Subject: Gantry loader cell for turned shafts

Hello,

We are a small machine builder selling loading cells to order, each to a single turning shop, about 60 a year. We need a gantry loader with its cell: a shaft conveyor, a six-axis arm, a transfer station and a stocker.

The shafts are 32 mm across, 220 mm long and weigh 1.4 kg. The gantry takes them from the conveyor to the stocker, at least five a minute, and sets them down within 1 mm of the taught place. The conveyor should hold 20 shafts and the stocker 45, emptied by hand. At the station the arm stands a shaft upright to be turned for inspection.

Some customers will fit other tools, so the gantry must carry 20 kg over 3.3 m along and 0.8 m up and down, and tip it a quarter turn forward or back. Tools mount to ISO 9409-1-50-4-M6. Nothing may drop in a power cut.

Everything must stand on 5.5 x 3 m of floor and stay under 3.5 m high. Floors fall by up to 10 mm along the line. The usual hoist lifts 500 kg. Supply is 380 V three-phase and air at 6 bar; please stay within 2.2 kW, not counting the arm. The air carries coolant mist, so we ask for IP43. We provide the safety fence and the control cabinet.

A cell should cost us no more than €70,000 to make, arm included. We do our own steelwork and machining. No single tool or die may cost over €3,000, and two fitters have to put the cell up.

Regards,
Production manager

The designer's answer:

**What five shafts a minute ask for**

Twelve seconds a shaft sets the speed. I put conveyor and stocker 2,815 mm apart under the gantry, with up to 0.67 m to go down at each. At 1.5 m/s and 4 m/s² a crossing takes 2.25 s and a vertical move 0.82 s. With half a second for the jaws, a cycle is 2 × 2.25 + 4 × 0.82 + 0.5 = 8.3 s. At half that speed it would be 12.7 s, which is too slow.

The heavy case is the 20 kg tool load. I estimate 40 kg for the carriage, 20 kg for ram and head, and so 80 kg moving along the beam and 40 kg moving up and down.

**One upright plane**

A cross axis would let the gantry fill a grid of places, but it adds another pair of rails, a drive and a cable chain. The €70,000 decides against it. The gantry works in one plane, and the stations make up for it. The conveyor is lined up under the gripper and anchored. In the stocker the shafts roll to the rear down two ramps that fall 50 mm in 1,910, about 1.5 degrees.

For the vertical axis, a telescopic ram would stand lower but needs a second set of guides. A one-piece ram of 1,380 mm gives 900 mm of travel and tops out at 3.15 m, so I take that.

The beam is square tube, 150 × 8, on columns 4,600 apart. With 80 kg in the middle and free ends it sags 785 × 4,600³ / (48 × 210,000 × 14.7 million) = 0.5 mm. A 100 × 5 tube would sag about 2.7 mm, five times as much to teach out. The columns use the same tube, so the gantry needs one section. As one weldment, columns and beam would weigh about 530 kg, too much for the hoist, so six M16 screws join each column to the beam. The beam is about 250 kg, and its rails go on once it stands.

Each column stands on four hollow M24 levelling screws. Once the frame is level, the floor is drilled through their 14.5 mm bores and the M12 anchors are set there.

**Driving it**

A ball screw for X would need 2,250 rpm with a 40 mm lead. A 32 mm screw, 4 m long, whips at about 400 rpm. I use a helical rack with the drive on the carriage. The pinion moves 200 mm a turn, so with a 7:1 reducer the motor runs at 3,150 rpm, under its limit of 4,500.

- X: 2.4 N m × 7 / 0.0318 m = 528 N, about 500 N after losses. Acceleration needs 80 × 4 = 320 N.
- Z: 3.2 × 7 / 0.0318 = 704 N, about 665 N after losses. Lifting needs 40 × (9.81 + 4) = 552 N. The brake holds 3.2 × 7 / 0.0318 = 704 N against 392 N of weight.
- The 2,000 N peak on Z puts 64 N m on a reducer rated for 100.

Two size 25 rails with four blocks guide the carriage, and two size 15 rails guide the ram. Each drive sits on a slotted plate with a jack screw that sets the mesh.

The swivel axis lies 143 mm above the gripped part. Held level, 20 kg asks 20 × 9.81 × 0.143 = 28 N m, and the tool itself adds nearly 1. A size 17 strain wave unit gives 31 N m. A 100 W motor drives it through a 2:1 belt, so 6,000 rpm becomes 180 degrees a second. The unit's own bearing locates the swivel, and a floating 6805 bearing supports the other side.

**Holding the shaft**

The bought air gripper presses with 220 N a jaw. In 90 degree Vs that alone carries 440 N across the shaft, and 20 kg at 4 m/s² asks 276 N. Along the shaft only friction holds: 4 × 156 × 0.6 = 373 N with the polyurethane linings, against 80 N. Open, the fingers pass the shaft with 3.1 mm a side. Their lead-ins catch one lying 6.6 mm off, which forgives the conveyor's alignment. A two-coil valve keeps its position without power, and a non-return valve keeps the pressure for a while.

**Making sixty a year**

Frames are sawn tube and laser-cut S235, welded. Covers are bent DC01. Rail and rack seats are welded to the beam as flat bar. After stress relief, seats and shoulders are milled in one setting, so rails and racks go on without shims. Carriage plate and shelf are 15 mm aluminium plate, routed. The ram is a 6063 extrusion with a small die, and its seats are milled in one set-up. Ducts and head covers with double curves are printed in PA12, because a mould would break that limit.

Arm, rails, racks, motors, reducers, gripper, chains and rotary actuator are bought. The arm takes the same adapter, gripper and fingers as the gantry, so there is one set of spares.

**Conveyor and station**

Two 08B chains carry a nest every eighth link. A quarter turn of the 32-tooth sprockets moves one nest, in 1 s at 15 rpm, while the gantry is away. With 25 shafts and both chains, some 49 kg, and friction of 0.2, the axle needs 49 × 9.81 × 0.2 × 0.065 = 6.2 N m of the gearmotor's 20. At the station the shaft stands in a cup on a servo-driven table.

**Lines that move**

Eight lines run along a tray behind the beam and through a drag chain of 75 mm radius. The last curve up to the carriage is too tight for a chain with these cables, so there they lie still in a rigid duct. A smaller chain leads to the ram, and the wrist's lines go down inside it. The gripper's hoses wind in a loop round the swivel axis.

**Putting it up and keeping it running**

Columns first, then beam, levelling, anchors, rails and racks. The fitters' instructions have both columns propped until the beam is screwed on: a sideways push of about 100 N at the top tips one. The carriage, with the ram already on it and tied up until the Z motor's brake can hold it, is hoisted by two eye bolts and hangs on dowels over its upper blocks while the fitters put the screws in. The X drive, both motors, cables and covers follow, then the stations. In service, a lubricator oils both racks. The finger linings are wearing parts. The ram must be lowered onto its stop before its motor comes off.

**Check**

- Five shafts a minute: met by calculation, 8.3 s each.
- Within 1 mm: to be tested. Sag repeats and is taught in. The slim ram is the weak spot: fully down, with 20 kg and the 6 kg head, it sways 104 × 1,290³ / (3 × 69,000 × 760,000) = 1.4 mm at 4 m/s², so the gantry crosses with the ram up.
- Conveyor 20, stocker 45: met, 23 up to the pick-up point and 54. How well oily shafts roll is to be tested.
- Upright shaft, turned for inspection: met, the table turns without end.
- 20 kg: met by calculation. In an emergency stop along the beam, the X drive's full force would ask 1,500 × 20 / 80 = 375 N. That is just past the limit of dry linings, and wet ones (friction 0.35) hold 218 N, so a heavy part could slide in the Vs. The 1.4 kg shaft doesn't. For full loads the X drive is therefore set to 400 N at most, which asks 400 × 20 / 80 = 100 N but lengthens the stop, to 100 mm from 1 m/s.
- Travel: met, 3.7 m and 0.9 m. Quarter turn each way: met by calculation, if the load's centre lies no farther from the axis than the gripped part. Whether the customers' own tools keep to that is still to be asked. That takes 29 N m of the 31 at rest, and 41 of the unit's 70 N m peak while lifting. In an emergency stop on the way down, the Z drive's full force would put up to 2,000 × 20 / 40 = 1,000 N on a full load held level, or 143 N m. That is too much for the unit and the jaws. Even hanging down, wet Vs hold only 440 × tan(45° + 19°) = 900 N. So for full loads the Z drive is set to 700 N at most. Lifting needs 552 N of that, and a stop then asks 700 × 20 / 40 = 350 N of the jaws' 440 and, with the tool's own share, 52 N m of the unit's 70.
- Tool flange: met, four M6 on a 50 mm circle round a 31.5 mm recess. Power cut: the Z brake holds the ram by calculation, but the rest isn't shown. The wrist motor's brake is listed without a torque. The 52 N m of a hard stop ask 52 / 200 = 0.26 N m of it, so it has to be ordered for that. The valves and non-return valves keep the jaws shut only until the air leaks off. How long that takes has to be measured; if it is too short, the grippers need a spring or a lock. On the way down, a Z brake of 6 N m would put up to 1,320 × 20 / 40 = 660 N on a full load held level, and the jaws hold 440, so it could drop. The 3.2 N m brake still holds the weight and asks 704 × 20 / 40 = 352 N of the jaws, but stops the ram later. This is to be tested. The X and Z drives are listed for the cabinet without dynamic brakes, which would add to the blow. The arm's valve box is ordered with the same valves as the gantry's.
- Floor 5.5 x 3 m: met, 5.0 x 2.7 m. The arm could swing past the front and the rear, so its controller is ordered with safe zone limits. They keep arm, gripper and shaft inside the 3 m, and are set in by the arm's stopping distance.
- Height: met, 3.15 m. Hoist: met, 250 kg estimated. Floor fall: met, the columns adjust 14 mm either way.
- 380 V and 6 bar: met, provided the customer's cabinet feeds the drives with 220 V. Power: to be tested. The motors' ratings add up to 750 + 1,000 + 100 + 120 + 200 = 2,170 W, and losses and the 24 V supply's 120 W come on top, which is over 2.2 kW if all run at once. So the cabinet's PLC has to keep X and Z from moving together, which takes off 750 W.
- IP43: not met by the carriage cover, which is open to the rear. Each motor, plug, valve and switch behind it is therefore ordered to IP65 or better by itself. How they keep the mist out once plugged together is to be tested. Lubricator, wrist motor, part sensor, jaw switches, signal tower, the column's inlet, arm and the stations' electrics, except the stocker's IP67 switch, are listed without an IP class. They have to be ordered to IP43 or better, or sealed in, as the station's amplifier by gaskets on its cabinet doors.
- Tool limit and two fitters: served by the printed parts, the small die and the dowels. The die needs a quote before it is ordered; the fitting is to be proved on the first cell.
- €70,000: not costed. Quotes for the bought parts and a price for the steelwork and machining have to settle it before release. The missing cross axis, the gantry's single tube section and the shared gripper serve it.

Two more trade-offs. At full speed and full load the carriage carries 90 J and the ram 45 J, while their buffers take 80 and 40. They would rely on the drives braking first, so full loads are held to 1 m/s, which leaves 40 and 20 J. The sprockets at the conveyor's ends lie open, so it may run only inside the fence, whose door switch stops it.

**Heavy parts depend on settings**

The forces and the speed set for full loads apply to every part heavier than the 1.4 kg shaft. Without them such a part can slide or drop in an emergency stop, so they go to the cabinet's builder with the list of drives and cables. Full loads are released only when a stop by the brakes alone, on the way down, has been tested.

design.py (build123d, millimetres) builds the pieces and their assembly, and ends with product, the parts list, where each made piece names the folder of its shop programs. Its other words: bodies: what moves as one, the first standing still; joins: how the copies of a body hold; joints: a tree, each at 0 in the pose drawn; loops: pins that close a linkage; couples: gears, screws, belts and cables; cables: drawn only; order: each copy with the way it comes from, and how far; show: about six seconds of the product at work; stands: false if it is held, hung or bolted down; mounted: what a wall, door or bench holds; slings: cloth or cord fast to two bodies; yearly: how many are made in a year; spec: the ratings, loads, sizes and flows of such a product; drives: what moves each axis; tools: tool points with their payload; unit: two parts of one bought reducer or screw. Part 1 of 6:

FILE: design.py
"""Two-column X-Z gantry loader with its cell: shaft conveyor, six-axis arm, transfer station and stocker."""

import math
from functools import cache

from build123d import *


def ring_of(radius, count, start=0):
    return [(radius * math.cos(a), radius * math.sin(a)) for a in (math.radians(start + 360 * k / count) for k in range(count))]


def row(count, pitch):
    return [(k - (count - 1) / 2) * pitch for k in range(count)]


X, Y, Z = Vector(1, 0, 0), Vector(0, 1, 0), Vector(0, 0, 1)
BOTH = (-1, 1)
UP = (Align.CENTER, Align.CENTER, Align.MIN)
DOWN = (Align.CENTER, Align.CENTER, Align.MAX)
CUT = Mode.SUBTRACT
CLEAR = {3: 3.4, 4: 4.5, 5: 5.5, 6: 6.6, 8: 9, 10: 11, 12: 13.5, 16: 17.5}  # ISO 273 clearance holes
PITCH = {3: 0.5, 4: 0.7, 5: 0.8, 6: 1, 8: 1.25, 10: 1.5, 12: 1.75, 16: 2, 24: 3}  # ISO 261 coarse threads
SOCKET_HEAD = {3: (5.5, 2.5), 4: (7, 3), 5: (8.5, 4), 6: (10, 5), 8: (13, 6), 10: (16, 8), 12: (18, 10), 16: (24, 14)}  # ISO 4762: head, key
BUTTON_HEAD = {4: (7.6, 2.2, 2.5), 5: (9.5, 2.75, 3), 6: (10.5, 3.3, 4), 8: (14, 4.4, 5)}  # ISO 7380: head, height, key
NUT = {5: (8, 4.7), 6: (10, 5.2), 8: (13, 6.8), 10: (16, 8.4), 12: (18, 10.8), 24: (36, 21.5)}  # ISO 4032: flats, height
WASHER = {5: (5.3, 10, 1), 6: (6.4, 12, 1.6), 12: (13, 24, 2.5), 16: (17, 30, 3)}  # ISO 7089
LEAD_IN = 0.5
EDGE_BREAK = 0.3  # brushed or milled onto the cut edges of pieces that are too large for the tumbler
TIGHT, SLIP = 0.02, 0.03  # under and over size, for dowels and bearings
DIAMOND_LAND, DIAMOND_FLANK, DIAMOND_NECK = 1, 30, 1  # diamond pins: the width of a land, the slope of the flanks beside it, the undercut for the grinder
INSERT = (4, 5, 5)  # brass, M4, pressed warm into printed pieces
CLINCH = (4, 5.4, 7.9, 2)  # self-clinching nut: thread, hole, body, height
LUG_W, LUG_T, LUG_L, LUG_AXIS, SPRING_WASHER = 9.5, 1.7, 18.25, 2.75, (5.1, 9.2, 1.2)  # earth points, M5; DIN 127
SHEET = 1.5  # covers and trays
AT = {}  # the places of the copies of each piece

# Profile rails, as their makers list them
RAIL_PITCH = 60
GUIDE = {
    25: dict(wide=23, high=22, hole=7, head=11, sink=9, top=40, gap=5.5, across=48, long=84, steel=58, grid=35, screw=6, deep=8),
    15: dict(wide=15, high=15, hole=4.5, head=7.5, sink=5.3, top=28, gap=4.3, across=34, long=61.4, steel=39.4, grid=26, screw=4, deep=5),
}
FOOT_THREAD = 12

# Helical racks and pinions: module 2, 30 teeth, 200 mm a turn
MODULE, TEETH, FEED = 2, 30, 200
TOOTH = FEED / TEETH
PINION_R = FEED / (2 * math.pi)
HELIX = math.acos(MODULE * math.pi / TOOTH)
FLANK = math.atan(math.tan(math.radians(20)) / math.cos(HELIX))
BACKLASH = 0.15
RACK = {24: dict(screw=6, head=11, sink=7, back=8), 20: dict(screw=5, head=9.5, sink=5.5, back=7)}
RACK_L, RACK_PITCH = 1000, 125  # as sold; other lengths are cut to order

# Columns; origin on the floor under the tube
SPAN = 4600
TUBE, TUBE_WALL, TUBE_R = 150, 8, 12  # columns and beam
PLATE, GUSSET = 20, 15
BASE_Z, BASE_W, BASE_Y = 28, 340, (-365, 315)
JACKS = [(i * 135, y, 0) for i in BOTH for y in (-325, 275)]
JACK_THREAD, JACK_BORE, JACK_TOP, JACK_HEAD, JACK_FLATS = 24, 14.5, 100, 16, 19  # the bore passes the anchor's 14 mm masonry drill
PAD_D, PAD_H, PAD_SEAT, JACK_TIP = 80, 12, 3, 20
ANCHOR, ANCHOR_TOP = 12, 120  # 110 more are bonded into the floor and take the nuts' pull; the studs end at the floor
FOOT_GUSSET_H, FOOT_GUSSET_TOP, SIDE_GUSSET_W, LONG_GUSSET_W = 565, 30, 88, 232
TOP_GUSSET_H, TOP_GUSSET_W, TOP_GUSSET_TIP, TOP_GUSSET_X = 225, 115, 15, 48
CAP_Z, CAP_W, CAP_Y = 1770, 290, (-200, 90)
COLUMN_L = CAP_Z - BASE_Z - PLATE
BOLT_SLEEVE = (17, 28, 10)
FRONT_BOLTS = [(x, -174, 0) for x in row(3, 115)]
REAR_BOLTS = [(x, 8, 0) for x in row(3, 115)]
HARNESS_HOLE, HARNESS_AT = 36, (-45, 45, 0)
INLET_DEEP, INLET_ROOM = 60, 30
INLET_Z, INLET_SCREWS = 720, [(i * 18, TUBE / 2, j * 45) for i in BOTH for j in BOTH]
COLUMN_EARTH, PAD_EARTH = (0, TUBE / 2, INLET_Z + 105), (128, 60, 0)
COLUMNS = [Pos(i * SPAN / 2, 0, 0) for i in BOTH]

# Beam; origin at its centre
BEAM_L, BEAM_Y, BEAM_Z = 5000, -85, 1885
BEAM = Pos(0, BEAM_Y, BEAM_Z)
FACE = TUBE / 2
END_PLATE, END_PLATE_BACK = 8, 200  # it reaches back to close the tray
UNDER = 15  # tray brackets
# The strips are welded on as 30 x 15 bar. The beam is straightened and stress-relieved; then the seats and datum shoulders of rails and racks
# are milled in one setting, and stay bare. Each seat is two strips end to end
STRIP_W, STRIP_T, STRIP_L, STRIP_BAR, DATUM_H = 30, 10, 2100, 15, 3
X_RAIL_L, X_RAIL_Z = 4200, 48
RACK_END_L = 160
X_RACKS = [(x - RACK_END_L / 2, RACK_L) for x in row(4, RACK_L)] + [(2 * RACK_L, RACK_END_L)]  # middle, length
X_PINION_Y, X_PINION_UP = -20, 2
X_PITCH_Y = X_PINION_Y + PINION_R
X_RACK_Y = X_PITCH_Y - MODULE + 12
X_RACK_Z = FACE + STRIP_T + 12
STOP_X, STOP_T, STOP_REACH, STOP_H, STOP_Z, STOP_SCREWS = 2120, 25, 75, 40, -43, (-12, 12)
X_BUFFER = (30, 30, 8, 20)  # cellular polyurethane, 40 J at 4.5 kN; two at each end
TOP_STOP_L, TOP_STOP_H = 45, 66
DOG_W, DOG_T, DOG_END = 12, 10, 10
DOGS = {"Left dog": (-1902, 0, 440), "Right dog": (1902, 14, 230), "Home dog": (-210, -14, 50)}  # middle, lane, length
HOUSING_L, HOUSING_OUT, HOUSING_TOP = 334, 40, 175
HOUSING_X = BEAM_L / 2 - HOUSING_L / 2
TOWER_AT, TOWER_D, TOWER_BASE, TOWER_TIER, TOWER_FOOT = 67, 45, 34, 53, 4
HOUSING_SCREWS = [(i * TOWER_AT + j * 30, 0, FACE) for i in BOTH for j in BOTH]
BRACKETS, BRACKET_W, BRACKET_Y = row(6, 735), 75, (-105, 205)
TRAY_Y, TRAY_W, TRAY_H, TRAY_X = 155, 84, 45, (-2490, -930, 630, 2190)  # three lengths
TRAY_SCREWS = (-24, 24)
BEAM_BOX = ((-85, 75), (25, 111), 90)  # junction box on the right foot pad
BEAM_BOX_SCREWS = [(86, y, 0) for y in (45, 75)]

# Carriage
CARRIAGE_X, X_TRAVEL, Z_RANGE = 58, 3700, (-900, 0)
X_RANGE = [i * X_TRAVEL / 2 - CARRIAGE_X for i in BOTH]  # the limit switches trip 2 beyond it, the buffers meet 51 beyond
BEAM_BEHIND = FACE + STRIP_T + GUIDE[25]["top"]
CARRIAGE = BEAM * Pos(CARRIAGE_X, -BEAM_BEHIND, 0)
CAR_HALF, CAR_T, CAR_Z = 184, 15, (-88, 257)
X_BLOCKS = [(i * 135, j * X_RAIL_Z) for i in BOTH for j in BOTH]
SHELF_Z, SHELF_DEPTH, SHELF_TAB = 120, 200, (-68, 324)
SHELF_TOP = SHELF_Z + CAR_T
SHELF_SCREWS = [(x, -CAR_T, SHELF_Z + CAR_T / 2) for x in (-150, -60, 28, 160)]
X_BUFFER_OUT, TOP_BUFFER_Z = BEAM_BEHIND - FACE + CAR_T / 2, SHELF_Z + CAR_T / 2 - FACE  # in line with the edges of plate and shelf
STRIKER, STRIKER_SCREWS = (40, 32, 5), (-12, 12)  # it covers the whole face of a buffer
DOWEL, DOWEL_IN, LIFTING_X = (6, 16), 9, 140  # the plate hangs on its blocks by dowels, and is hoisted by two eye bolts M8
RIBS, RIB_SIZE, RIB_UP, RIB_BACK = (CAR_T / 2 - CAR_HALF, 84.5), 100, (30, 75), (20, 50)
COVER_DEPTH, COVER_R, COVER_Z, LID_GAP = 211, 24, (-93, 261), ((-70, 122), -128)
COVER_SCREWS = (-75, 80, 240)
CARRIER_Y = BEAM_BEHIND + TRAY_Y

# Both drives; origin on the reducer's flange, z toward the motor, y toward the rack
DRIVE_PLATE, DRIVE_SLOT = (100, 140, 12), 8
DRIVE_SCREWS = [(i * 35, j * 58, 0) for i in BOTH for j in BOTH]
REDUCER, REDUCER_L, REDUCER_PILOT, REDUCER_SHAFT, REDUCER_REACH, REDUCER_RATIO = 90, 93, 80, 22, 54, 7
REDUCER_SCREWS = [(*p, 0) for p in ring_of(50, 4, 45)]
CLAMP_SCREW = Vector(13, 3, REDUCER_L - 12)
MOTOR, MOTOR_PILOT, MOTOR_SHAFT, MOTOR_FLANGE, MOTOR_CAP = 80, 70, 19, 10, (56, 38)
X_MOTOR_L, Z_MOTOR_L = 128, 163
MOTOR_SCREWS = [(*p, MOTOR_FLANGE) for p in ring_of(45, 4, 45)]
POWER_PLUG, ENCODER_PLUG = (-14, 52, 60), (14, 50, -18)  # the encoder's from the motor's end
PINION_FACE, PINION_HUB, PINION_WAY = 26, 44, 72
SHAFT_SHOULDER, END_WASHER, END_SCREW, END_GAP = 12, (32, 5.5), 8, 0.5  # a screw in the shaft's centre thread, DIN 332 DS, clamps the hub on the shoulder
KEY, KEY_L, KEY_Z, KEY_SUNK, KEY_WAY = 6, 28, -38, 3.5, 2.8  # DIN 6885 A; depths in shaft and hub
X_DRIVE = Vector(-112, BEAM_BEHIND + X_PINION_Y, SHELF_TOP + DRIVE_PLATE[2])
FELT_TEETH, FELT_X, FELT_FACE, FELT_AXLE = 18, -170, 22, 12
FELT_R = PINION_R * FELT_TEETH / TEETH
FELT_Y = BEAM_BEHIND + X_PITCH_Y - FELT_R
OILER_X, OILER_D, OILER_Z, OILER_EAR, OILER_SCREWS, OIL_Z = -228, 60, 270, 38, (78, 98), 165
OILER_TIP, OILER_BRANCH = -78, (0, 12, -71)  # its two outlets

# Ram; origin at the middle of its foot
RAM_W, RAM_D, RAM_L, RAM_X, RAM_FOOT = 70, 40, 1380, 70, -133
RAM_Y = -CAR_T - GUIDE[15]["top"] - RAM_D / 2
RAM = CARRIAGE * Pos(RAM_X, RAM_Y, RAM_FOOT)
RAM_REBATE, RAM_GROOVE, RAM_ROOM = 14, (16, 1.5), ((-16, 24), (-14, 11))
RAM_RIB, RAM_STOCK = 2.5, 1  # the rails lie against the rib; it and the seats of rails and rack are milled in one set-up
RAM_ENDS = {8: [(-26, -10)], 5: [(29.5, -13), (29.5, 13)]}  # the large screw takes the buffer's blow
Z_RAILS, Z_RAIL_L, Z_RAIL_MID, Z_BLOCKS, Z_BLOCK_HEAD, Z_BLOCK_SINK = (-13.5, 21.5), 1260, 633, (-48, 95), 8, 5.5
Z_PITCH_X, Z_RACK_MID, Z_RACK_L = RAM_REBATE - RAM_W / 2 - 20 + MODULE, 783, 1120
Z_DRIVE = Vector(RAM_X + Z_PITCH_X - PINION_R, DRIVE_PLATE[2], 200)
Z_PINION_Y = RAM_Y + PINION_FACE / 2
Z_FELT = Vector(RAM_X + Z_PITCH_X - FELT_R, RAM_Y + RAM_D / 4, 141)
Z_BUFFER, Z_BUFFER_X = (30, 30, 8, 10), -56  # cellular polyurethane, 40 J at 4.5 kN; they meet 30 over and 57 under the range
Z_STOP, Z_STOP_X, Z_STOP_SCREWS, Z_STOP_HEEL = (35, 66, 25), 9.5, (-8.5, 8.5), 14  # the heel is the edge that a blow presses on the plate
Z_STOPS, Z_STOP_HEAD, Z_STOP_SINK = (-62, 249), 14, 9  # heights of their screws, whose heads are sunk to let the elbow pass
RAM_CAP_T, RAM_FOOT_T, RAM_FOOT_HALF = 12, 10, 40
Z_LANE, Z_DOG_L = 9, 80
Z_DOGS = [(-Z_LANE, 300), (Z_LANE, 1306)]  # each in a lane of its own; the limits trip 2 beyond the range and stay covered on the buffers
JACK_BLOCK, JACK_BLOCK_X, JACK_BLOCK_SCREWS, JACK_UP = (20, 15, 44), -95, (-14, 14), 7

# Switches, valve and junction box on the carriage
X_SWITCHES = [(170, DOGS["Left dog"][1]), (-65, DOGS["Right dog"][1]), (-65, DOGS["Home dog"][1])]
CLIP_T, CLIP_AXIS, CLIP_SCREW, CLIPS_X = 1.2, 2.7, 9.5, (15, 105)  # P-clips keep two of their leads off the ram
SWITCH_GAP, X_SWITCH_L, Z_SWITCH_L, THIN_NUT = 1.5, 68, 30, 4
Z_SWITCHES = [(RAM_Y - Z_LANE, 187), (RAM_Y - Z_LANE, 209), (RAM_Y + Z_LANE, 231)]  # home, top, bottom
SWITCH_BRACKET, SWITCH_BRACKET_SCREWS = (127, 172, 173, 245), (198, 220)
SWITCH_SCREW_X, SWITCH_WINDOW = 158, ((122, 172), (143, 167))
CAR_BOX, CAR_BOX_SCREWS, BOX_PLUG = ((105, 165), (100, 185), 140), [(174, y, 0) for y in (120, 170)], (125, 160, 174)
VALVE_X, VALVE_Y, VALVE_H, VALVE_SCREWS, VALVE_PORTS = 69, (105, 200), 40, (112, 190), (127, 141)
SHELF_EARTH = (116, 50, 0)

# Cable carriers: radius, height, width. They are drag chains of glass-filled nylon links, drawn as one notched band
X_CARRIER, Z_CARRIER, CARRIER_WALL, CARRIER_NOTCH = (75, 32, 72), (75, 26, 56), 3, 45
X_CARRIER_BEND, X_CARRIER_END, X_CARRIER_TAB = -1410, -400, 48  # behind the beam
Z_CARRIER_X, Z_CARRIER_Y, Z_CARRIER_BEND, Z_CARRIER_END, Z_CARRIER_TAB = -31, 49, 915, 290, 26
Z_CARRIER_SCREWS, Z_CARRIER_SCREW_Z, Z_BRACKET_SCREWS = (-19, 19), 279, (-18, 18)
BRACKET_T = 3
SUPPORT_T, SUPPORT_GAP, SUPPORT_FOOT, SUPPORT_Z = 2, 1.5, 20, (300, 900)  # the trough that steadies the Z carrier's standing run
CHANNEL_X, CHANNEL_W, CHANNEL_H = (-238, -78), 87, 68
CHANNEL_SCREWS = [(x, CARRIER_Y + j * 26, 0) for x in (-176, -90) for j in BOTH]  # the first two hold the swan neck too
# The curve from the channel down behind the beam is too tight for a chain with these cables, and is a rigid duct
NECK_W, NECK_H, NECK_WALL, NECK_BEND, NECK_R, NECK_SOCKET = 80, 50, 7, -323, (100, 52.5), 36
NECK_Z = SHELF_TOP + BRACKET_T + NECK_H / 2
NECK_LOW = SHEET + 3 - FACE + X_CARRIER[1] / 2 + 2 * X_CARRIER[0]  # the lower run clears the tray's screws
NECK_ANGLE = math.degrees(math.acos(1 - (NECK_Z - NECK_LOW) / sum(NECK_R)))
NECK_END = NECK_BEND - sum(NECK_R) * math.sin(math.radians(NECK_ANGLE))
NECK_SCREWS, NECK_BOLTS, NECK_START = CHANNEL_SCREWS[:2], [(-220, y, 0) for _, y, _ in CHANNEL_SCREWS[:2]], -167
GRIP_SCREWS, GRIP_IN = (-21, 21), 15  # they clamp a carrier's last link in its socket
ELBOW_Z, ELBOW_TOP, ELBOW_SOCKET, ELBOW_D, ELBOW_W, ELBOW_DUCT, ELBOW_BOSS, ELBOW_HOLE = 796, 908, 30, 36, 64, 44, 62, 25
ELBOW_X = Z_CARRIER_X - RAM_X
ELBOW_SPIGOT = 30  # it lines the hole in the ram
RAM_EARTH, RAM_EARTH_WAY = Vector(28, -RAM_D / 2, ELBOW_Z - 58), Vector(-1, 0, 1).normalized()
ELBOW_SCREWS, ELBOW_SINK = [(12, -RAM_D / 2, ELBOW_Z + j * 20) for j in BOTH], 2

# Head
HEAD = RAM * Pos(0, 0, -162)
SWIVEL_RANGE = (-90, 90)
HEAD_TOP, HEAD_HALF, HUB_R, SHOULDER = 152, 40, 50, ((40, 124), (27, 141))
SLOT, CHEEK, HEAD_SIDE, COVER_WALL = 33, 45, 63, 2.5  # from the middle to the cheeks' inner and outer faces, and to the covers'
ARCH_W, ARCH_TOP, ARCH_DEPTH = 54, 72, 5
HEAD_RECESS, HEAD_RECESS_DEPTH = ((-14, 14), (137, 146), 4), 3
DOME, DOME_SIDE = ((-22, 22), (78, 133)), 73  # room for the wrist motor's brake, on the far side
HOSE_LOOP = 28  # the gripper's lines wind and unwind round the axis, under the right cover
MOTOR_ROOM = ((-26, 26), (76, 138))
HEAD_SCREWS = [(x, j * 31, HEAD_TOP) for x, j in ((-24, -1), (24, -1), (-27, 1), (4, 1))]  # the rear ones lie beside the rails, so the head comes off by itself
HEAD_DOWELS = [(0, -31, HEAD_TOP), (24, 31, HEAD_TOP)]  # a round pin places the head and a diamond pin clocks it
HEAD_PIN, HEAD_PIN_IN, HEAD_PIN_SHANK = (5, 16), 9, 6
CHEEK_SCREWS = [(j * y, z) for y, z in ((19, 62), (33, 119)) for j in BOTH]
CHEEK_DOWELS = {side: [(j * 33, z) for j in BOTH] for side, z in zip(BOTH, (88, 76))}  # at two heights, so the block goes in one way only
HEAD_COVER_SCREWS = [(j * y, z) for y, z in ((33, 104), (30, -31)) for j in BOTH]
WAVE_SEAT, WAVE_BODY, WAVE_FLANGE, WAVE_OUT, WAVE_IN, WAVE_RATIO = -12, 64, (84, 7), (54, 20), (32, 35.5), 100  # strain wave unit 17; its high-torque grade mounts like the plain one
WAVE_SCREWS, OUTPUT_SCREWS, PULLEY_SCREWS = ring_of(37, 12, 15), ring_of(20, 12, 15), ring_of(12.75, 6)
WRIST_MOTOR, WRIST_MOTOR_L, WRIST_MOTOR_Z, WRIST_SHAFT, WRIST_MOTOR_SCREWS = 40, 102, 100, 8, ring_of(23, 4, 45)
BELT_PITCH, BELT_W, PULLEY_W, PULLEY_TEETH = 3, 9, 12, (20, 40)  # HTD 3M
PULLEY_X = WAVE_SEAT - WAVE_IN[1]
BARREL, BARREL_BORE, BARREL_WEB, HOSE_ROOM, HUB_FLANGE = 32, 90, 13, 56, (78, 4)
HUB_SCREWS, HUB_BORE, BEARING = ring_of(33.5, 4, 45), 17, (25, 37, 7)
BEARING_SEAT, BEARING_JOURNAL, BEARING_FLOAT = BEARING[1] + 0.01, BEARING[0] + 0.012, 0.3  # H7 and m5; the reducer's bearing locates the swivel, this one floats
HUB_L = HUB_FLANGE[1] + SLOT - BARREL + BEARING[2] + 1
WAVE_BOSS, WAVE_SPIGOT, WAVE_WAY, PULLEY_WAY = WAVE_FLANGE[0] + 3, 2, 30, 32
TOOL_Z, TOOL_D, TOOL_RECESS, TOOL_DOWEL = -56, 63, 31.5, (-25, 0)  # ISO 9409-1-50-4-M6
TOOL_PIN, TOOL_PIN_IN, TOOL_PIN_SHANK = (6, 12), 7, 8  # the spigot centres the adapter and a diamond pin clocks it
TOOL_SCREWS, HOSE_HOLE, HOSE_X = ring_of(25, 4, 45), 10, 22
ADAPTER_D, ADAPTER_T = 72, 12
PART_SENSOR_X, PART_SENSOR_L, PART_SENSOR_D, SENSOR_ROD = 86, 46, 20, 65  # the thin stud bends first in a crash

# Gripper; origin on its mounting face
GRIPPER = HEAD * Pos(0, 0, TOOL_Z - ADAPTER_T)
GRIPPER_BODY, GRIPPER_EAR, GRIPPER_SCREWS, GRIPPER_PORT = (42, 80, 44), (12, 6), [(i * 27, -i * 13, 0) for i in BOTH], 8
PISTON, PISTON_Z, PISTON_END, JAW_STROKE = (38, 22), -19, 35, 10  # oval, 732 mm2
JAW_Y, JAW_TOP, JAW_FOOT, JAW_PIN = (14, 38), -33, -55, 26
JAW_SHUT = JAW_STROKE - 0.5  # on a shaft
LEVER_Z, LEVER_ARM = -28, 9.5
LEVER_Y = JAW_PIN - JAW_STROKE / 2
FINGER_W, FINGER_T, FINGER_V, FINGER_SCREWS = 16, 6, -75, [(i * 4.2, JAW_Y[1], -50.5) for i in BOTH]
FINGER_LIP, FINGER_TIP, FINGER_LEAD, FINGER_ROOT = 14.4, 18, 3.5, 4
LINING_T, LINING_LEG = 1, 19  # polyurethane, 90 Shore A, bonded into each V
SPLITTER, SPLITTER_SCREW = (9, (-6, 14), (-43, -15)), (GRIPPER_BODY[0] / 2, 4, -38)
WORK_D, WORK_L = 32, 220  # the shafts that the cell handles
FINGER_APEX = (WORK_D / 2 + LINING_T) * math.sqrt(2) + JAW_SHUT

# Conveyor; origin on the floor under its middle line
CONVEYOR = Pos(-1465, 0, 0)
FOOT_PLATE, FOOT_D, FOOT_H = 8, 80, 130
FOOT_ANCHOR, FOOT_ANCHOR_AT, FOOT_RIM = (8, 18), (0, 28, 0), 5  # the gantry has no cross axis, so the conveyor is lined up under it and anchored
LEG, LEG_WALL, LEG_X, LEG_PITCH, LEG_Z = 30, 2, 155, 920, (90, 700)
LEGS_Y = [765 + y for y in row(3, LEG_PITCH)]
LOW_RAIL_Z, TIE_Z, BOX_BARS = 132, 550, (60, 530)
SIDE_T, SIDE_X, SIDE_Y, SIDE_Z, LOBE = 5, LEG_X + LEG / 2, (-600, 2095), (615, 735), (60, 420)
CHAIN_PITCH, CHAIN_X, BIG_TEETH, SMALL_TEETH, SPROCKET_T, SPROCKET_HUB = 12.7, 80, 32, 15, 7.2, (40, 18)  # ISO 606 08B
NEST_PITCH, NESTS, NEST_V, NEST_TOP = 8 * CHAIN_PITCH, 24, 90, 108
NEST_STOP_T, NEST_PLAY, NEST_FLARE, ROLLER_D = 3, 1.5, 4, 8.51  # each nest has a flared stop for the shaft's end
AXLE_D, AXLE_KEY_L, AXLE_Z = 20, 20, 685
HEAD_Y = GRIPPER.position.Y - 2 * NEST_PITCH  # the third nest lies under the gripper
GUIDE_T, GUIDE_CLEAR, GUIDE_RAMP = 6, 80, (40, 5)  # the rollers run on the guides
TAIL_Y = HEAD_Y + NESTS * NEST_PITCH
UNIT_BOLTS, UNIT_HOLE, UNIT_EAR, UNIT_H, TAKE_UP = 45, 12, 12, 33, 20  # oval flange units UCFL 204
SKID_L, SKID_FLAT, SKID_T = 240, 100, 6  # under the return run
GEARMOTOR, GEARMOTOR_L, GEARMOTOR_Z, GEARMOTOR_SHIFT = 90, 225, AXLE_Z - 14.5 * CHAIN_PITCH, 6
GEARMOTOR_SCREWS, DRIVE_CHAIN_X = ring_of(52, 4, 45), -SIDE_X - SIDE_T - 22
SPACER_L, GUARD_Z, SPACERS = 50, 577, (-15, 45)
GUARD = (112, 310, SPACER_L + SHEET)
CONTROL_BOX, SMALL_BOX, SMALL_BOX_X = ((-135, -5), (15, 575), 333), (100, 120, 68), 89
CONTROL_SCREWS, SMALL_BOX_SCREWS, BAR_EARTH = (-110, -30), (69, 109), 40
HUB_BOX, HUB_BOX_AT = (28, 130, 42), (165, 712)
# The front light barrier stops the chains before a shaft that was not picked falls off; the rear one, when a hand or a shaft stands too high
EYE_POSTS, EYE_POST_L, EYE_ASIDE = [(i * LEG_X, y) for y in (HEAD_Y + 76, TAIL_Y - NEST_PITCH) for i in BOTH], 140, 15

# Stocker; origin on the floor under its middle
STOCKER = Pos(1350, 525, 0)
STOCK_W, STOCK_L, STOCK_Z, POST, POST_WALL, BAYS = 600, 2250, (88, 693), 40, 4, 3
BAY = (STOCK_L - POST) / BAYS
POST_X, POSTS_Y = (STOCK_W - POST) / 2, row(BAYS + 1, BAY)
STOCK_RAILS_Z = (STOCK_Z[0] + POST / 2, STOCK_Z[1] - POST / 2)
DECK_T, PANEL_W, PANEL_SCREW = 2, 724, 310
FENCE_T, FENCE_H, FENCE_DEEP, MESH, MESH_PITCH, MESH_ROWS = 2, 480, 28, 30, 49, 9
FENCE_POST_T, FENCE_POST_FOOT, FENCE_BOLTS = 4, 80, (-170, 170)  # between the panels
FENCES = {"long": (STOCK_L / BAYS - FENCE_POST_T, 13, 250), "end": (STOCK_W, 10, 180)}  # width, columns of holes, screws
RAMP_T, RAMP_X, RAMP_Y, RAMP_H = 5, 80, (-920, 1040), (66, 16)  # the shafts roll to the rear
RAMP_HORN, RAMP_LUG = (20, 20), (30, 40)  # length and height of the stops at the front and at the rear
KERB_T, KERB_X, KERB_H, KERB_FLARE, KERB_ANGLE = 3, WORK_L / 2 + 12, 84, 24, 30  # keeps them on the ramps
FULL_COUNT, FULL_GAP, STOCK_SOCKET = 54, 1, (12, 600)  # a switch under the last shaft reports the stocker full; its socket's thread and height
STAY, STAY_Y, STAY_SCREWS = (62, 150, 26, 42), -STOCK_L / 2 + 125, (-10, 10)

# Transfer station; origin on the floor under its middle
STATION = Pos(372, 700, 0)
CABINET_W, CABINET_L, CABINET_Z, CABINET_T, CABINET_PLATE, CABINET_LIP = 425, 600, (58, 650), 2, 6, 30
SILL_H, STATION_EARTH = 20, (45, 180, 0)
DOOR_NOTCH = (4, 50)  # for a finger
CABINET_H = CABINET_Z[1] - CABINET_Z[0] - 2 * CABINET_PLATE
SILL_L = CABINET_W - 2 * CABINET_LIP - 0.5
CABINET_MID = sum(CABINET_Z) / 2
DOOR_SCREWS = [(i * (CABINET_W / 2 - 21), j * 235) for i in BOTH for j in BOTH]
CASTORS = [(i * (CABINET_W / 2 - 35), j * (CABINET_L / 2 - 35), 0) for i in BOTH for j in BOTH]
TABLE_AT, STATION_INLET_Z = Vector(-17, -100, 0), 200
PILLAR_D, PILLAR_L, PILLAR_TAP, PILLARS = 25, 128, 20, [(i * 130, j * 108, 0) for i in BOTH for j in BOTH]
TABLE_PLATE, TABLE_D, TABLE_T, TABLE_GAP = (310, 270, 12), 280, 20, 12
TABLE_Z = CABINET_Z[1] + PILLAR_L + TABLE_PLATE[2] + TABLE_GAP
INDEXER, INDEXER_H, INDEXER_OUT, INDEXER_SCREWS, TABLE_SCREWS = 130, 40, 90, ring_of(78, 4, 45), ring_of(38, 4)
CUP_D, CUP_H, CUP_FLOOR, CUP_HOLE, CUP_SCREWS = 64, 56, 16, 10, ring_of(24, 2, 90)
HOOD_X, HOOD_Y, HOOD_TOP, HOOD_H = (-210, 158), (100, 298), 40, 148
AMPLIFIER, AMPLIFIER_SCREWS = (50, 170, 150), [(0, j * 70, 0) for j in BOTH]

# Six-axis arm, bought whole; origin on the floor on its first axis
ARM = Pos(-600, 870, 0)
ARM_BASE, ARM_TURRET_Z, ARM_ANCHOR_L, ARM_ANCHORS = 280, 208, 30, [(i * 120, j * 120, 0) for i in BOTH for j in BOTH]
J2, J3, J4, J5 = Vector(0, -130, 420), Vector(0, -130, 1070), Vector(0, -330, 1185), Vector(0, -880, 1185)
UPPER_ARM_X, ARM_YAW, ARM_ROLL, ARM_FLANGE, ARM_GRIP = (-175, -75), 4, 22, 50, 155
ARM_FACE = ARM_GRIP + FINGER_V - ADAPTER_T  # its tool flange takes the same adapter and gripper as the gantry's
JOINT_GAP, JOURNAL = 0.5, (40, 16)
ARM_TURNED = ARM * Rot(0, 0, ARM_YAW)
ARM_TOOL = ARM_TURNED * Plane(J5, x_dir=Y, z_dir=X.rotate(Axis.Y, -ARM_ROLL)).location  # z along the tool, y along the fifth axis

# ---------------------------------------------------------------- modelling aids


def facing(point, way, x_dir=None):
    """A place at the point whose z points the given way."""
    way = Vector(way)
    return Plane(origin=point, x_dir=x_dir or (X if abs(way.X) < 0.9 else Y), z_dir=way).location


def driven(frame, points, way):
    """Places of screws that bear at the points and are driven the given way."""
    return [frame * facing(p, -way) for p in points]


def moved(points, shift):
    return [Vector(p) + shift for p in points]


def holes(points, way, d, depth):
    """Drills the part in hand from each point."""
    with Locations(*[facing(p, way) for p in points]):
        Cylinder(d / 2, depth, align=UP, mode=CUT)


def sink(points, way, d, depth):
    """Countersinks of 90 degrees, d across at the face."""
    with Locations(*[facing(p, way) for p in points]):
        Cone(d / 2, d / 2 - depth, depth, align=UP, mode=CUT)


def bosses(points, way, d, length):
    with Locations(*[facing(p, way) for p in points]):
        Cylinder(d / 2, length, align=UP)


def block(xs, ys, zs, mode=Mode.ADD):
    with Locations((sum(xs) / 2, sum(ys) / 2, sum(zs) / 2)):
        Box(abs(xs[1] - xs[0]), abs(ys[1] - ys[0]), abs(zs[1] - zs[0]), mode=mode)


def outline(corners, plane=Plane.XY):
    """A sketch through corners (u, v) or (u, v, radius)."""
    points = [c[:2] for c in corners]
    turn = sum(a[0] * b[1] - a[1] * b[0] for a, b in zip(points, points[1:] + points[:1]))
    with BuildSketch(plane) as sketch:
        Polygon(*(points if turn > 0 else points[::-1]), align=None)
        for c in corners:
            if len(c) > 2:
                fillet(sketch.vertices().sort_by_distance((*c[:2], 0))[0], c[2])
    return sketch.sketch


def pad(us, vs, radius, plane=Plane.XY):
    """A rectangle with round corners."""
    return outline([(u, v, radius) for u, v in ((us[0], vs[0]), (us[1], vs[0]), (us[1], vs[1]), (us[0], vs[1]))], plane)


def folded(line, t, radius, plane):
    """The section of a bent sheet. The line is its outer face and turns left; the metal lies to its left."""
    line = [Vector(p) for p in line]
    lefts = [Z.cross((b - a).normalized()) for a, b in zip(line, line[1:])]
    inner = [p + (m + n) * (t / (1 + m.dot(n))) for p, m, n in zip(line, lefts[:1] + lefts, lefts + lefts[-1:])]
    rounded = lambda points, r: [(p.X, p.Y, r) if 0 < k < len(points) - 1 else (p.X, p.Y) for k, p in enumerate(points)]
    return outline(rounded(line, radius + t) + rounded(inner, radius)[::-1], plane)


def turned(profile, mode=Mode.ADD):
    """Revolves (radius, z) corners about Z."""
    revolve(outline(profile, Plane.XZ), Axis.Z, mode=mode)


def tapped(points, way, d, depth, pitch=None, male=False):
    """The threads of a bought part."""
    return [{"male": male, "d": d, "pitch": pitch or PITCH[d], "from": list(Vector(p)), "to": list(Vector(p) + way * depth)} for p in points]


def square_tube(size, wall, radius, length):
    """Along z from 0."""
    with BuildPart() as tube:
        with BuildSketch():
            RectangleRounded(size, size, radius)
            RectangleRounded(size - 2 * wall, size - 2 * wall, radius - wall, mode=CUT)
        extrude(amount=length)
    return tube.part


def pan(length, width, depth, t):
    """A sheet whose four edges are folded up; its outer face lies on z = 0."""
    gap = 2 * t + 0.5
    with BuildPart() as sheet:
        extrude(folded([(-length / 2, depth), (-length / 2, 0), (length / 2, 0), (length / 2, depth)], t, t, Plane.XZ), width / 2 - gap, both=True)
        extrude(folded([(-width / 2, depth), (-width / 2, 0), (width / 2, 0), (width / 2, depth)], t, t, Plane.YZ), length / 2 - gap, both=True)
    return sheet.part


def break_edges(piece, t, size):
    """Chamfers the cut edges of the sheet in hand, t thick, on both sides. A size of 0 leaves them as the laser does."""
    if size:
        cuts = piece.faces().filter_by(lambda face: face.area < t / 2 * sum(edge.length for edge in face.edges()))
        sides = set((piece.faces() - cuts).edges())
        chamfer([edge for edge in cuts.edges() if edge in sides], size)


# ---------------------------------------------------------------- standard parts


def key_socket(z, flats, depth):
    with BuildSketch(Plane.XY.offset(z)) as socket:
        RegularPolygon(flats / 2, 6, major_radius=False)
    extrude(socket.sketch, -depth, mode=CUT)


@cache
def make_socket_screw(d, length):
    head, key = SOCKET_HEAD[d]
    with BuildPart() as screw:
        Cylinder(head / 2, d, align=UP)
        Cylinder(d / 2, length, align=DOWN)
        key_socket(d, key, 0.55 * d)
    return screw.part


@cache
def make_button_screw(d, length):
    head, height, key = BUTTON_HEAD[d]
    with BuildPart() as screw:
        turned([(0, -length), (d / 2, -length), (d / 2, 0), (head / 2, 0), (head / 2, 0.3 * height), (0.32 * head, height), (0, height)])
        key_socket(height, key, 0.6 * height)
    return screw.part


@cache
def make_sunk_screw(d, length):
    with BuildPart() as screw:
        turned([(0, -length), (d / 2, -length), (d / 2, -0.62 * d), (1.12 * d, 0), (0, 0)])
        key_socket(0, 0.625 * d, 0.4 * d)
    return screw.part


@cache
def make_set_screw(d, length):
    with BuildPart() as screw:
        turned([(0, -length), (0.3 * d, -length), (d / 2, 0.2 * d - length), (d / 2, 0), (0, 0)])
        key_socket(0, d / 2, 0.4 * d)
    return screw.part


@cache
def make_hex_screw(d, length):
    with BuildPart() as screw:
        with BuildSketch():
            RegularPolygon(NUT[d][0] / 2, 6, major_radius=False)
        extrude(amount=2 * d / 3)
        Cylinder(d / 2, length, align=DOWN)
    return screw.part


@cache
def make_insert():
    with BuildPart() as insert:
        Cylinder(INSERT[1] / 2, INSERT[2], align=DOWN)
        Hole(INSERT[0] / 2)
    return insert.part


@cache
def make_clinch_nut():
    thread, hole, body, high = CLINCH
    with BuildPart() as nut:
        turned([(thread / 2, -0.9), (hole / 2, -0.9), (hole / 2, 0), (body / 2, 0), (body / 2, high), (thread / 2, high)])
    return nut.part


@cache
def make_lug():
    """A ring terminal on z = 0; its wire leaves along +x."""
    with BuildPart() as lug:
        extrude(pad((-LUG_W / 2, LUG_L - 6), (-LUG_W / 2, LUG_W / 2), 4.5), LUG_T)
        bosses([(LUG_L - 8, 0, LUG_AXIS)], X, 2 * LUG_AXIS - 0.1, 8)
        holes([(0, 0, 0)], Z, 5.3, LUG_T)
    return lug.part


@cache
def make_gland():
    """M16; its thread points to -z."""
    with BuildPart() as gland:
        turned([(4.2, -8), (8, -8), (8, 0), (10, 0), (10, 3.5), (7.6, 3.5), (7.6, 5.5), (10.6, 5.5), (10.6, 19), (7.6, 25), (4.2, 25)])
    return gland.part


@cache
def make_nut(d, height=None):
    with BuildPart() as nut:
        with BuildSketch():
            RegularPolygon(NUT[d][0] / 2, 6, major_radius=False)
            Circle(d / 2, mode=CUT)
        extrude(amount=height or NUT[d][1])
    return nut.part


@cache
def make_ring(bore, outside, width):
    """A washer, or one ring of a ball bearing."""
    with BuildPart() as ring:
        Cylinder(outside / 2, width, align=UP)
        Hole(bore / 2)
    return ring.part


@cache
def make_pin(d, length):
    """A dowel, stud or plain rod, from z = 0 up."""
    with BuildPart() as pin:
        Cylinder(d / 2, length, align=UP)
        chamfer(pin.edges().filter_by(GeomType.CIRCLE), min(0.1 * d, 1))
    return pin.part


@cache
def make_diamond_pin(d, length, shank, shank_d):
    """Only two lands of its head bear, toward +y and -y, so its hole may be a little off along x. The thicker shank is trapped in a blind hole."""
    land, r, lead = DIAMOND_LAND / 2, d / 2, 0.1 * d
    tip = math.sqrt(r**2 - land**2)
    waist = land + tip * math.tan(math.radians(DIAMOND_FLANK))
    with BuildPart() as pin:
        add(make_pin(d, length))
        turned([(0, 0), (shank_d / 2 - lead, 0), (shank_d / 2, lead), (shank_d / 2, shank), (0, shank)])
        turned([(waist - 0.2, shank), (d, shank), (d, shank + DIAMOND_NECK), (waist - 0.2, shank + DIAMOND_NECK)], CUT)
        for i in BOTH:
            relief = [(land, d), (land, tip), (waist, 0), (land, -tip), (land, -d), (d, -d), (d, d)]
            extrude(outline([(i * x, y) for x, y in relief], Plane.XY.offset(shank)), length - shank, mode=CUT)
    return pin.part


@cache
def make_key(length):
    """A parallel key along x, on the floor of its keyway."""
    with BuildPart() as key:
        with BuildSketch():
            SlotOverall(length, KEY)
        extrude(amount=KEY)
    return key.part


@cache
def make_buffer(d, length, thread, stud):
    """Foam bonded on a steel disc with a stud; the disc bears on z = 0."""
    with BuildPart() as buffer:
        Cylinder(d / 2, length, align=UP)
        fillet(buffer.edges().filter_by(GeomType.CIRCLE).sort_by(Axis.Z)[-1], d / 6)
        Cylinder(thread / 2, stud, align=DOWN)
    return buffer.part


@cache
def make_grommet(bore, hole, t):
    """In a sheet that lies on z = 0."""
    r, lip = hole / 2, hole / 2 + 1
    with BuildPart() as grommet:
        turned([(bore / 2, -2), (lip, -2), (lip, 0), (r, 0), (r, t), (lip + 1, t), (lip + 1, t + 2), (bore / 2, t + 2)])
    return grommet.part


@cache
def make_levelling_foot(base, height, bolt_down=False):
    with BuildPart() as foot:
        turned([(0, 0), (base / 2, 0), (base / 2, FOOT_RIM), (14, 9), (9, 16), (FOOT_THREAD / 2, 16), (FOOT_THREAD / 2, height), (0, height)])
        if bolt_down:
            holes([FOOT_ANCHOR_AT], Z, 10.5, FOOT_RIM)
            holes(moved([FOOT_ANCHOR_AT], Z * FOOT_RIM), Z, 19, FOOT_RIM)
    return foot.part


@cache
def make_guide_rail(size, length):
    """A profile rail along x, its seat on z = 0."""
    g = GUIDE[size]
    with BuildPart() as rail:
        extrude(rail_section(g, 0), length / 2, both=True)
        tops = [(x, 0, g["high"]) for x in rail_holes(length)]
        holes(tops, -Z, g["hole"], g["high"])
        holes(tops, -Z, g["head"], g["sink"])
    return rail.part


def rail_holes(length):
    return row(int(length // RAIL_PITCH), RAIL_PITCH)


def rail_section(g, play):
    w, n, h = g["wide"] / 2 + play, 0.36 * g["wide"] + play, g["high"]
    side = [(w, -play), (w, 0.45 * h), (n, 0.58 * h), (n, 0.68 * h), (w, 0.8 * h), (w, h + play)]
    return outline(side + [(-u, v) for u, v in side[::-1]], Plane.YZ)


def block_holes(size):
    g = GUIDE[size]
    return [(i * g["grid"] / 2, j * g["grid"] / 2, g["top"]) for i in BOTH for j in BOTH]


@cache
def make_guide_block(size):
    """The rail's carriage, with wipers and oil reservoirs in its end caps."""
    g = GUIDE[size]
    with BuildPart() as runner:
        with Locations((0, 0, g["gap"])):
            Box(g["steel"], g["across"], g["top"] - g["gap"], align=UP)
            Box(g["long"], g["across"] - 1.5, g["top"] - g["gap"] - 1.5, align=UP)
        extrude(rail_section(g, 0.15), g["long"], both=True, mode=CUT)
        holes(block_holes(size), -Z, g["screw"], g["deep"])
    return runner.part


# ---------------------------------------------------------------- columns


@cache
def make_column_tube(inlet=False):
    with BuildPart() as tube:
        add(square_tube(TUBE, TUBE_WALL, TUBE_R, COLUMN_L))
        if inlet:
            up = Z * (INLET_Z - BASE_Z - PLATE)
            holes([up + Y * FACE], -Y, HARNESS_HOLE, TUBE_WALL)
            holes(moved(INLET_SCREWS, up) + moved([COLUMN_EARTH], up - Z * INLET_Z), -Y, 5, TUBE_WALL)
    return tube.part


@cache
def make_base_plate(edge=EDGE_BREAK):
    with BuildPart() as plate:
        extrude(pad((-BASE_W / 2, BASE_W / 2), BASE_Y, 10), PLATE)
        holes(moved(JACKS, Z * PLATE), -Z, JACK_THREAD, PLATE)
        break_edges(plate, PLATE, edge)
    return plate.part


@cache
def make_gusset(width, tip, height, edge=EDGE_BREAK):
    """Its upright edge stands on x = 0."""
    with BuildPart() as gusset:
        extrude(outline([(0, 0), (width, 0), (width, 10), (tip, height), (0, height)], Plane.XZ), GUSSET / 2, both=True)
        break_edges(gusset, GUSSET, edge)
    return gusset.part


@cache
def make_joint_plate(threaded, cleared, box=False):
    """The column's top plate and the beam's foot pad: one takes the front bolts' threads, the other the rear ones'."""
    with BuildPart() as plate:
        extrude(pad((-CAP_W / 2, CAP_W / 2), CAP_Y, 8), PLATE)
        holes(threaded, Z, 16, PLATE)
        holes(cleared, Z, CLEAR[16], PLATE)
        holes([HARNESS_AT], Z, HARNESS_HOLE, PLATE)
        if box:
            holes(moved(BEAM_BOX_SCREWS + [PAD_EARTH], Z * PLATE), -Z, 5, 14)
    return plate.part


def make_top_plate():
    return make_joint_plate(tuple(REAR_BOLTS), tuple(FRONT_BOLTS))


def make_foot_pad():
    return make_joint_plate(tuple(FRONT_BOLTS), tuple(REAR_BOLTS), box=True)


@cache
def make_levelling_pad():
    with BuildPart() as disc:
        seat = JACK_TIP / 2 + 0.1
        turned([(JACK_BORE / 2, 0), (PAD_D / 2, 0), (PAD_D / 2, PAD_H - 1), (PAD_D / 2 - 1, PAD_H), (seat + LEAD_IN, PAD_H), (seat, PAD_H - LEAD_IN), (seat, PAD_H - PAD_SEAT), (JACK_BORE / 2, PAD_H - PAD_SEAT)])
    return disc.part


@cache
def make_levelling_screw():
    """Hollow, so that the floor anchor passes through it."""
    length, r, tip = JACK_TOP - PAD_H + PAD_SEAT, JACK_THREAD / 2, JACK_TIP / 2
    with BuildPart() as screw:
        turned([(JACK_BORE / 2, 0), (tip - LEAD_IN, 0), (tip, LEAD_IN), (tip, 5), (r, 7), (r, length), (JACK_BORE / 2, length)])
        for i in BOTH:
            block((-r, r), (i * JACK_FLATS / 2, i * r), (length - JACK_HEAD, length), CUT)
    return screw.part


@cache
def make_inlet():
    """Heavy-duty connector in a surface housing; its seat is y = 0. The lines gather behind its insert and leave through its floor."""
    with BuildPart() as inlet:
        extrude(pad((-25, 25), (-55, 55), 5, Plane.XZ), -5)
        extrude(pad((-22, 22), (-38, 38), 6, Plane.XZ), -INLET_DEEP)
        extrude(pad((-17, 17), (-33, 33), 3, Plane.XZ.offset(-INLET_DEEP)), 18, mode=CUT)
        extrude(pad((-19, 19), (-35, 35), 3, Plane.XZ.offset(-INLET_ROOM)), INLET_ROOM - 5, mode=CUT)
        bosses([(0, 0, 0)], -Y, HARNESS_HOLE - 0.4, TUBE_WALL + 1)  # a collar lines the hole
        holes([(0, 5, 0)], -Y, HARNESS_HOLE - 4, 15)
        holes(moved(INLET_SCREWS, -Y * FACE), Y, CLEAR[5], 5)
    return inlet.part


# ---------------------------------------------------------------- beam


def dog_holes(length):
    return [(i * (length / 2 - DOG_END), 0, 0) for i in BOTH]


DOG_SCREWS = [Vector(x, -FACE, z) + p for x, z, length in DOGS.values() for p in dog_holes(length)]
STOP_HOLES = [(i * (STOP_X + STOP_T / 2), -FACE, STOP_Z + z) for i in BOTH for z in STOP_SCREWS]
HOUSING_HOLES = [Vector(p) + X * (i * HOUSING_X) for i in BOTH for p in HOUSING_SCREWS]


@cache
def make_beam():
    with BuildPart() as beam:
        with Locations(facing((END_PLATE - BEAM_L / 2, 0, 0), X)):
            add(square_tube(TUBE, TUBE_WALL, TUBE_R, BEAM_L - 2 * END_PLATE))
        chamfer(beam.faces().filter_by(Axis.X).edges(), EDGE_BREAK)
        holes(DOG_SCREWS, Y, 4, TUBE_WALL)
        holes(STOP_HOLES, Y, 8, TUBE_WALL)
        holes(HOUSING_HOLES, -Z, 5, TUBE_WALL)
    return beam.part


@cache
def make_beam_end():
    with BuildPart() as plate:
        with BuildSketch():
            add(pad((2 - FACE, END_PLATE_BACK), (2 - FACE, FACE - 2), TUBE_R - 2))
            Circle(5, mode=CUT)  # vent
        extrude(amount=END_PLATE)
    return plate.part


def rack_holes(size, length):
    return [(x, size - MODULE - RACK[size]["back"], size / 2) for x in row(math.ceil(length / RACK_PITCH), RACK_PITCH)]


def datum_y(rack):
    """The shoulder lies behind the racks and under each rail."""
    return 12 if rack else -GUIDE[25]["wide"] / 2

@cache
def make_strip(rack=0):
    """Half the seat of a rail, or the left (-1) or right (1) half of the racks' seat; it lies on z = 0."""
    racks = [(x + p[0] - rack * STRIP_L / 2, p[1] + X_PITCH_Y - X_RACK_Y) for x, length in X_RACKS for p in rack_holes(24, length)]
    spots = [p for p in racks if abs(p[0]) < STRIP_L / 2] if rack else [(x, 0) for x in rail_holes(STRIP_L)]
    with BuildPart() as strip:
        Box(STRIP_L, STRIP_W, STRIP_T, align=UP)
        block((-STRIP_L / 2, STRIP_L / 2), (datum_y(rack), math.copysign(STRIP_W / 2, datum_y(rack))), (STRIP_T, STRIP_T + DATUM_H))
        holes([(*p, STRIP_T) for p in spots], -Z, 6, STRIP_T)
    return strip.part


@cache
def make_rack(size, length):
    """Along x, pitch line on y = 0, teeth toward -y; it ends in the middle of a gap."""
    r, slope, lean = RACK[size], math.tan(FLANK), math.tan(HELIX) * size
    half, thick = length / 2, TOOTH / 4 - BACKLASH / 2
    root, tip = thick + 1.25 * MODULE * slope, thick - MODULE * slope
    teeth = [(x + u, v) for x in row(round(length / TOOTH), TOOTH) for u, v in ((-root, 1.25 * MODULE), (-tip, -MODULE), (tip, -MODULE), (root, 1.25 * MODULE))]
    with BuildPart() as rack:
        side = outline([(-half, 1.25 * MODULE), *teeth, (half, 1.25 * MODULE), (half, size - MODULE), (-half, size - MODULE)], Plane(origin=(-lean / 2, 0, -size / 2)))
        extrude(side, math.hypot(lean, size), dir=Vector(lean, 0, size).normalized())
        holes(rack_holes(size, length), -Z, CLEAR[r["screw"]], size)
        holes(rack_holes(size, length), -Z, r["head"], r["sink"])
    return rack.part


@cache
def make_front_stop():
    """It stands on y = 0 and takes its buffer from either side."""
    with BuildPart() as stop:
        block((-STOP_T / 2, STOP_T / 2), (-STOP_REACH, 0), (-STOP_H / 2, STOP_H / 2))
        holes([(0, -STOP_REACH, z) for z in STOP_SCREWS], Y, CLEAR[8], STOP_REACH)
        holes([(-STOP_T / 2, -X_BUFFER_OUT, 0)], X, 8, STOP_T)
    return stop.part


@cache
def make_top_stop():
    with BuildPart() as stop:
        extrude(outline([(0, 0), (TOP_STOP_L, 0), (TOP_STOP_L, 24), (26, TOP_STOP_H - 6), (18, TOP_STOP_H), (0, TOP_STOP_H)], Plane.XZ), PLATE / 2, both=True)
        holes([(0, 0, TOP_BUFFER_Z)], X, 8, 23)
    return stop.part


@cache
def make_dog(length):
    """A flag for a proximity switch; it lies on z = 0."""
    with BuildPart() as dog:
        Box(length, DOG_W, DOG_T, align=UP)
        tops = moved(dog_holes(length), Z * DOG_T)
        holes(tops, -Z, CLEAR[4], DOG_T)
        sink(tops, -Z, 9, 2.25)
    return dog.part


@cache
def make_end_housing(edge=EDGE_BREAK):
    """Covers the beam's end from the front and from above; the beam's axis is its x."""
    front, top, gap, half = -FACE - HOUSING_OUT, FACE + SHEET, 2 * SHEET + 0.5, HOUSING_L / 2
    with BuildPart() as housing:
        extrude(folded([(front + HOUSING_TOP, top), (front, top), (front, 1 - FACE)], SHEET, SHEET, Plane.YZ), half - gap, both=True)
        wings = folded([(-half, -FACE - 1), (-half, front), (half, front), (half, -FACE - 1)], SHEET, SHEET, Plane.XY.offset(1 - FACE))
        extrude(wings, top - gap + FACE - 1)
        holes(HOUSING_SCREWS, Z, CLEAR[5], SHEET)
        break_edges(housing, SHEET, edge)
    return housing.part


@cache
def make_tray_bracket():
    with BuildPart() as bracket:
        block((-BRACKET_W / 2, BRACKET_W / 2), BRACKET_Y, (0, UNDER))
        chamfer(bracket.faces().filter_by(Axis.Y).edges(), EDGE_BREAK)
        holes([(0, TRAY_Y + y, UNDER) for y in TRAY_SCREWS], -Z, 5, UNDER)
    return bracket.part


@cache
def make_tray(k, edge=EDGE_BREAK):
    start, end = TRAY_X[k:k + 2]
    with BuildPart() as tray:
        extrude(folded([(-TRAY_W / 2, TRAY_H), (-TRAY_W / 2, 0), (TRAY_W / 2, 0), (TRAY_W / 2, TRAY_H)], SHEET, SHEET, Plane.YZ.offset(start)), end - start)
        holes([(x, y, 0) for x in BRACKETS if start < x < end for y in TRAY_SCREWS], Z, CLEAR[5], SHEET)
        break_edges(tray, SHEET, edge)
    return tray.part


@cache
def make_beam_box():
    """Terminals between the harness, which comes up through its gasketed floor, and the moving cables, which leave through glands toward the tray."""
    xs, ys, high = BEAM_BOX
    with BuildPart() as box:
        extrude(pad(xs, ys, 6), high)
        block((xs[1], xs[1] + 20), (35, 85), (0, 4))
        holes(BEAM_BOX_SCREWS, Z, CLEAR[5], 4)
        holes([HARNESS_AT], Z, HARNESS_HOLE, high / 2)
        block((xs[0] - 12, xs[0]), (ys[0] + 8, ys[1] - 4), (8, 40))
    return box.part


@cache
def make_tower_base():
    with BuildPart() as base:
        with BuildSketch():
            SlotOverall(76, TOWER_D)
        extrude(amount=TOWER_FOOT)
        Cylinder(TOWER_D / 2, TOWER_BASE, align=UP)
        holes([(p[0] - TOWER_AT, 0, 0) for p in HOUSING_SCREWS[2:]], Z, CLEAR[5], TOWER_FOOT)
    return base.part


@cache
def make_tower_lens():
    with BuildPart() as lens:
        Cylinder(TOWER_D / 2, TOWER_TIER, align=UP)
        chamfer(lens.edges().filter_by(GeomType.CIRCLE), 1)
    return lens.part


GUSSET_SEATS = [c * Pos(0, 0, BASE_Z + PLATE) for c in COLUMNS]
JACK_SEATS = [c * Pos(p) for c in COLUMNS for p in JACKS]
JOINT_Z = CAP_Z + 2 * PLATE
RAIL_SEATS = [BEAM * facing((0, -FACE - STRIP_T, i * X_RAIL_Z), -Y) for i in BOTH]
X_RACK = BEAM * Pos(0, X_PITCH_Y, X_RACK_Z)
TRAY = BEAM * Pos(0, TRAY_Y, -FACE)
TOWER = BEAM * Pos(HOUSING_X + TOWER_AT, 0, FACE + SHEET)
CARRIER_BRACKET_X = BRACKETS[2]

AT.update({
    # Columns
    "Left column tube": GUSSET_SEATS[:1],
    "Right column tube": GUSSET_SEATS[1:],
    "Base plate": [c * Pos(0, 0, BASE_Z) for c in COLUMNS],
    "Side gusset": [c * Rot(0, 0, a) * Pos(FACE, 0, 0) for c in GUSSET_SEATS for a in (0, 180)],
    "Long gusset": [c * Rot(0, 0, a) * Pos(FACE, 0, 0) for c in GUSSET_SEATS for a in (90, 270)],
    "Top gusset": [c * facing((i * TOP_GUSSET_X, -FACE, CAP_Z), -Z, -Y) for c in COLUMNS for i in BOTH],
    "Top plate": [c * Pos(0, 0, CAP_Z) for c in COLUMNS],
    "Levelling pad": JACK_SEATS,
    "Levelling screw": [p * Pos(0, 0, PAD_H - PAD_SEAT) for p in JACK_SEATS],
    "Levelling nut": [p * Pos(0, 0, BASE_Z + PLATE) for p in JACK_SEATS],
    "Floor anchor": JACK_SEATS,
    "Anchor washer": [p * Pos(0, 0, JACK_TOP) for p in JACK_SEATS],
    "Anchor nut": [p * Pos(0, 0, JACK_TOP + WASHER[ANCHOR][2]) for p in JACK_SEATS],
    "Inlet": [COLUMNS[1] * Pos(0, FACE, INLET_Z)],
    "Inlet screw": driven(COLUMNS[1] * Pos(0, 5, INLET_Z), INLET_SCREWS, -Y),
    # Beam
    "Beam": [BEAM],
    "Beam end": [BEAM * facing((i * (BEAM_L / 2 - END_PLATE), 0, 0), X * i) for i in BOTH],
    "Foot pad": [c * Pos(0, 0, CAP_Z + PLATE) for c in COLUMNS],
    "Rail strip": [p * Pos(x, 0, -STRIP_T) for p in RAIL_SEATS for x in row(2, STRIP_L)],
    "Rack strip": [BEAM * Pos(-STRIP_L / 2, X_RACK_Y, FACE)],
    "Right rack strip": [BEAM * Pos(STRIP_L / 2, X_RACK_Y, FACE)],
    "Top stop": [BEAM * facing((i * STOP_X, X_RACK_Y, FACE), Z, X * i) for i in BOTH],
    "Tray bracket": [BEAM * Pos(x, 0, -FACE - UNDER) for x in BRACKETS],
    "Front bolt": [p for c in COLUMNS for p in driven(c * Pos(0, 0, CAP_Z - BOLT_SLEEVE[2]), FRONT_BOLTS, Z)],
    "Bolt sleeve": [p for c in COLUMNS for p in driven(c * Pos(0, 0, CAP_Z), FRONT_BOLTS, Z)],
    "Rear bolt": [p for c in COLUMNS for p in driven(c * Pos(0, 0, JOINT_Z + WASHER[16][2]), REAR_BOLTS, -Z)],
    "Rear washer": [p for c in COLUMNS for p in driven(c * Pos(0, 0, JOINT_Z), REAR_BOLTS, -Z)],
    "X rail": RAIL_SEATS,
    "X rail screw": [p * Pos(x, 0, GUIDE[25]["high"] - GUIDE[25]["sink"]) for p in RAIL_SEATS for x in rail_holes(X_RAIL_L)],
    "X rack": [X_RACK * Pos(x, 0, 0) for x, _ in X_RACKS[:-1]],
    "X rack end": [X_RACK * Pos(X_RACKS[-1][0], 0, 0)],
    "X rack screw": [X_RACK * Pos(x, 0, -RACK[24]["sink"]) * Pos(p) for x, length in X_RACKS for p in rack_holes(24, length)],
    "Front stop": [BEAM * Pos(i * (STOP_X + STOP_T / 2), -FACE, STOP_Z) for i in BOTH],
    "Front stop screw": driven(BEAM * Pos(0, -STOP_REACH, 0), STOP_HOLES, Y),
    "X buffer": [BEAM * facing((i * STOP_X, y, z), X * -i) for i in BOTH for y, z in ((-FACE - X_BUFFER_OUT, STOP_Z), (X_RACK_Y, FACE + TOP_BUFFER_Z))],
    "Left dog": [BEAM * facing((DOGS["Left dog"][0], -FACE, DOGS["Left dog"][1]), -Y)],
    "Right dog": [BEAM * facing((DOGS["Right dog"][0], -FACE, DOGS["Right dog"][1]), -Y)],
    "Home dog": [BEAM * facing((DOGS["Home dog"][0], -FACE, DOGS["Home dog"][1]), -Y)],
    "Dog screw": driven(BEAM * Pos(0, -DOG_T, 0), DOG_SCREWS, Y),
    "End housing": [BEAM * Pos(i * HOUSING_X, 0, 0) for i in BOTH],
    "Housing screw": driven(BEAM * Pos(0, 0, SHEET), HOUSING_HOLES[:6], -Z),
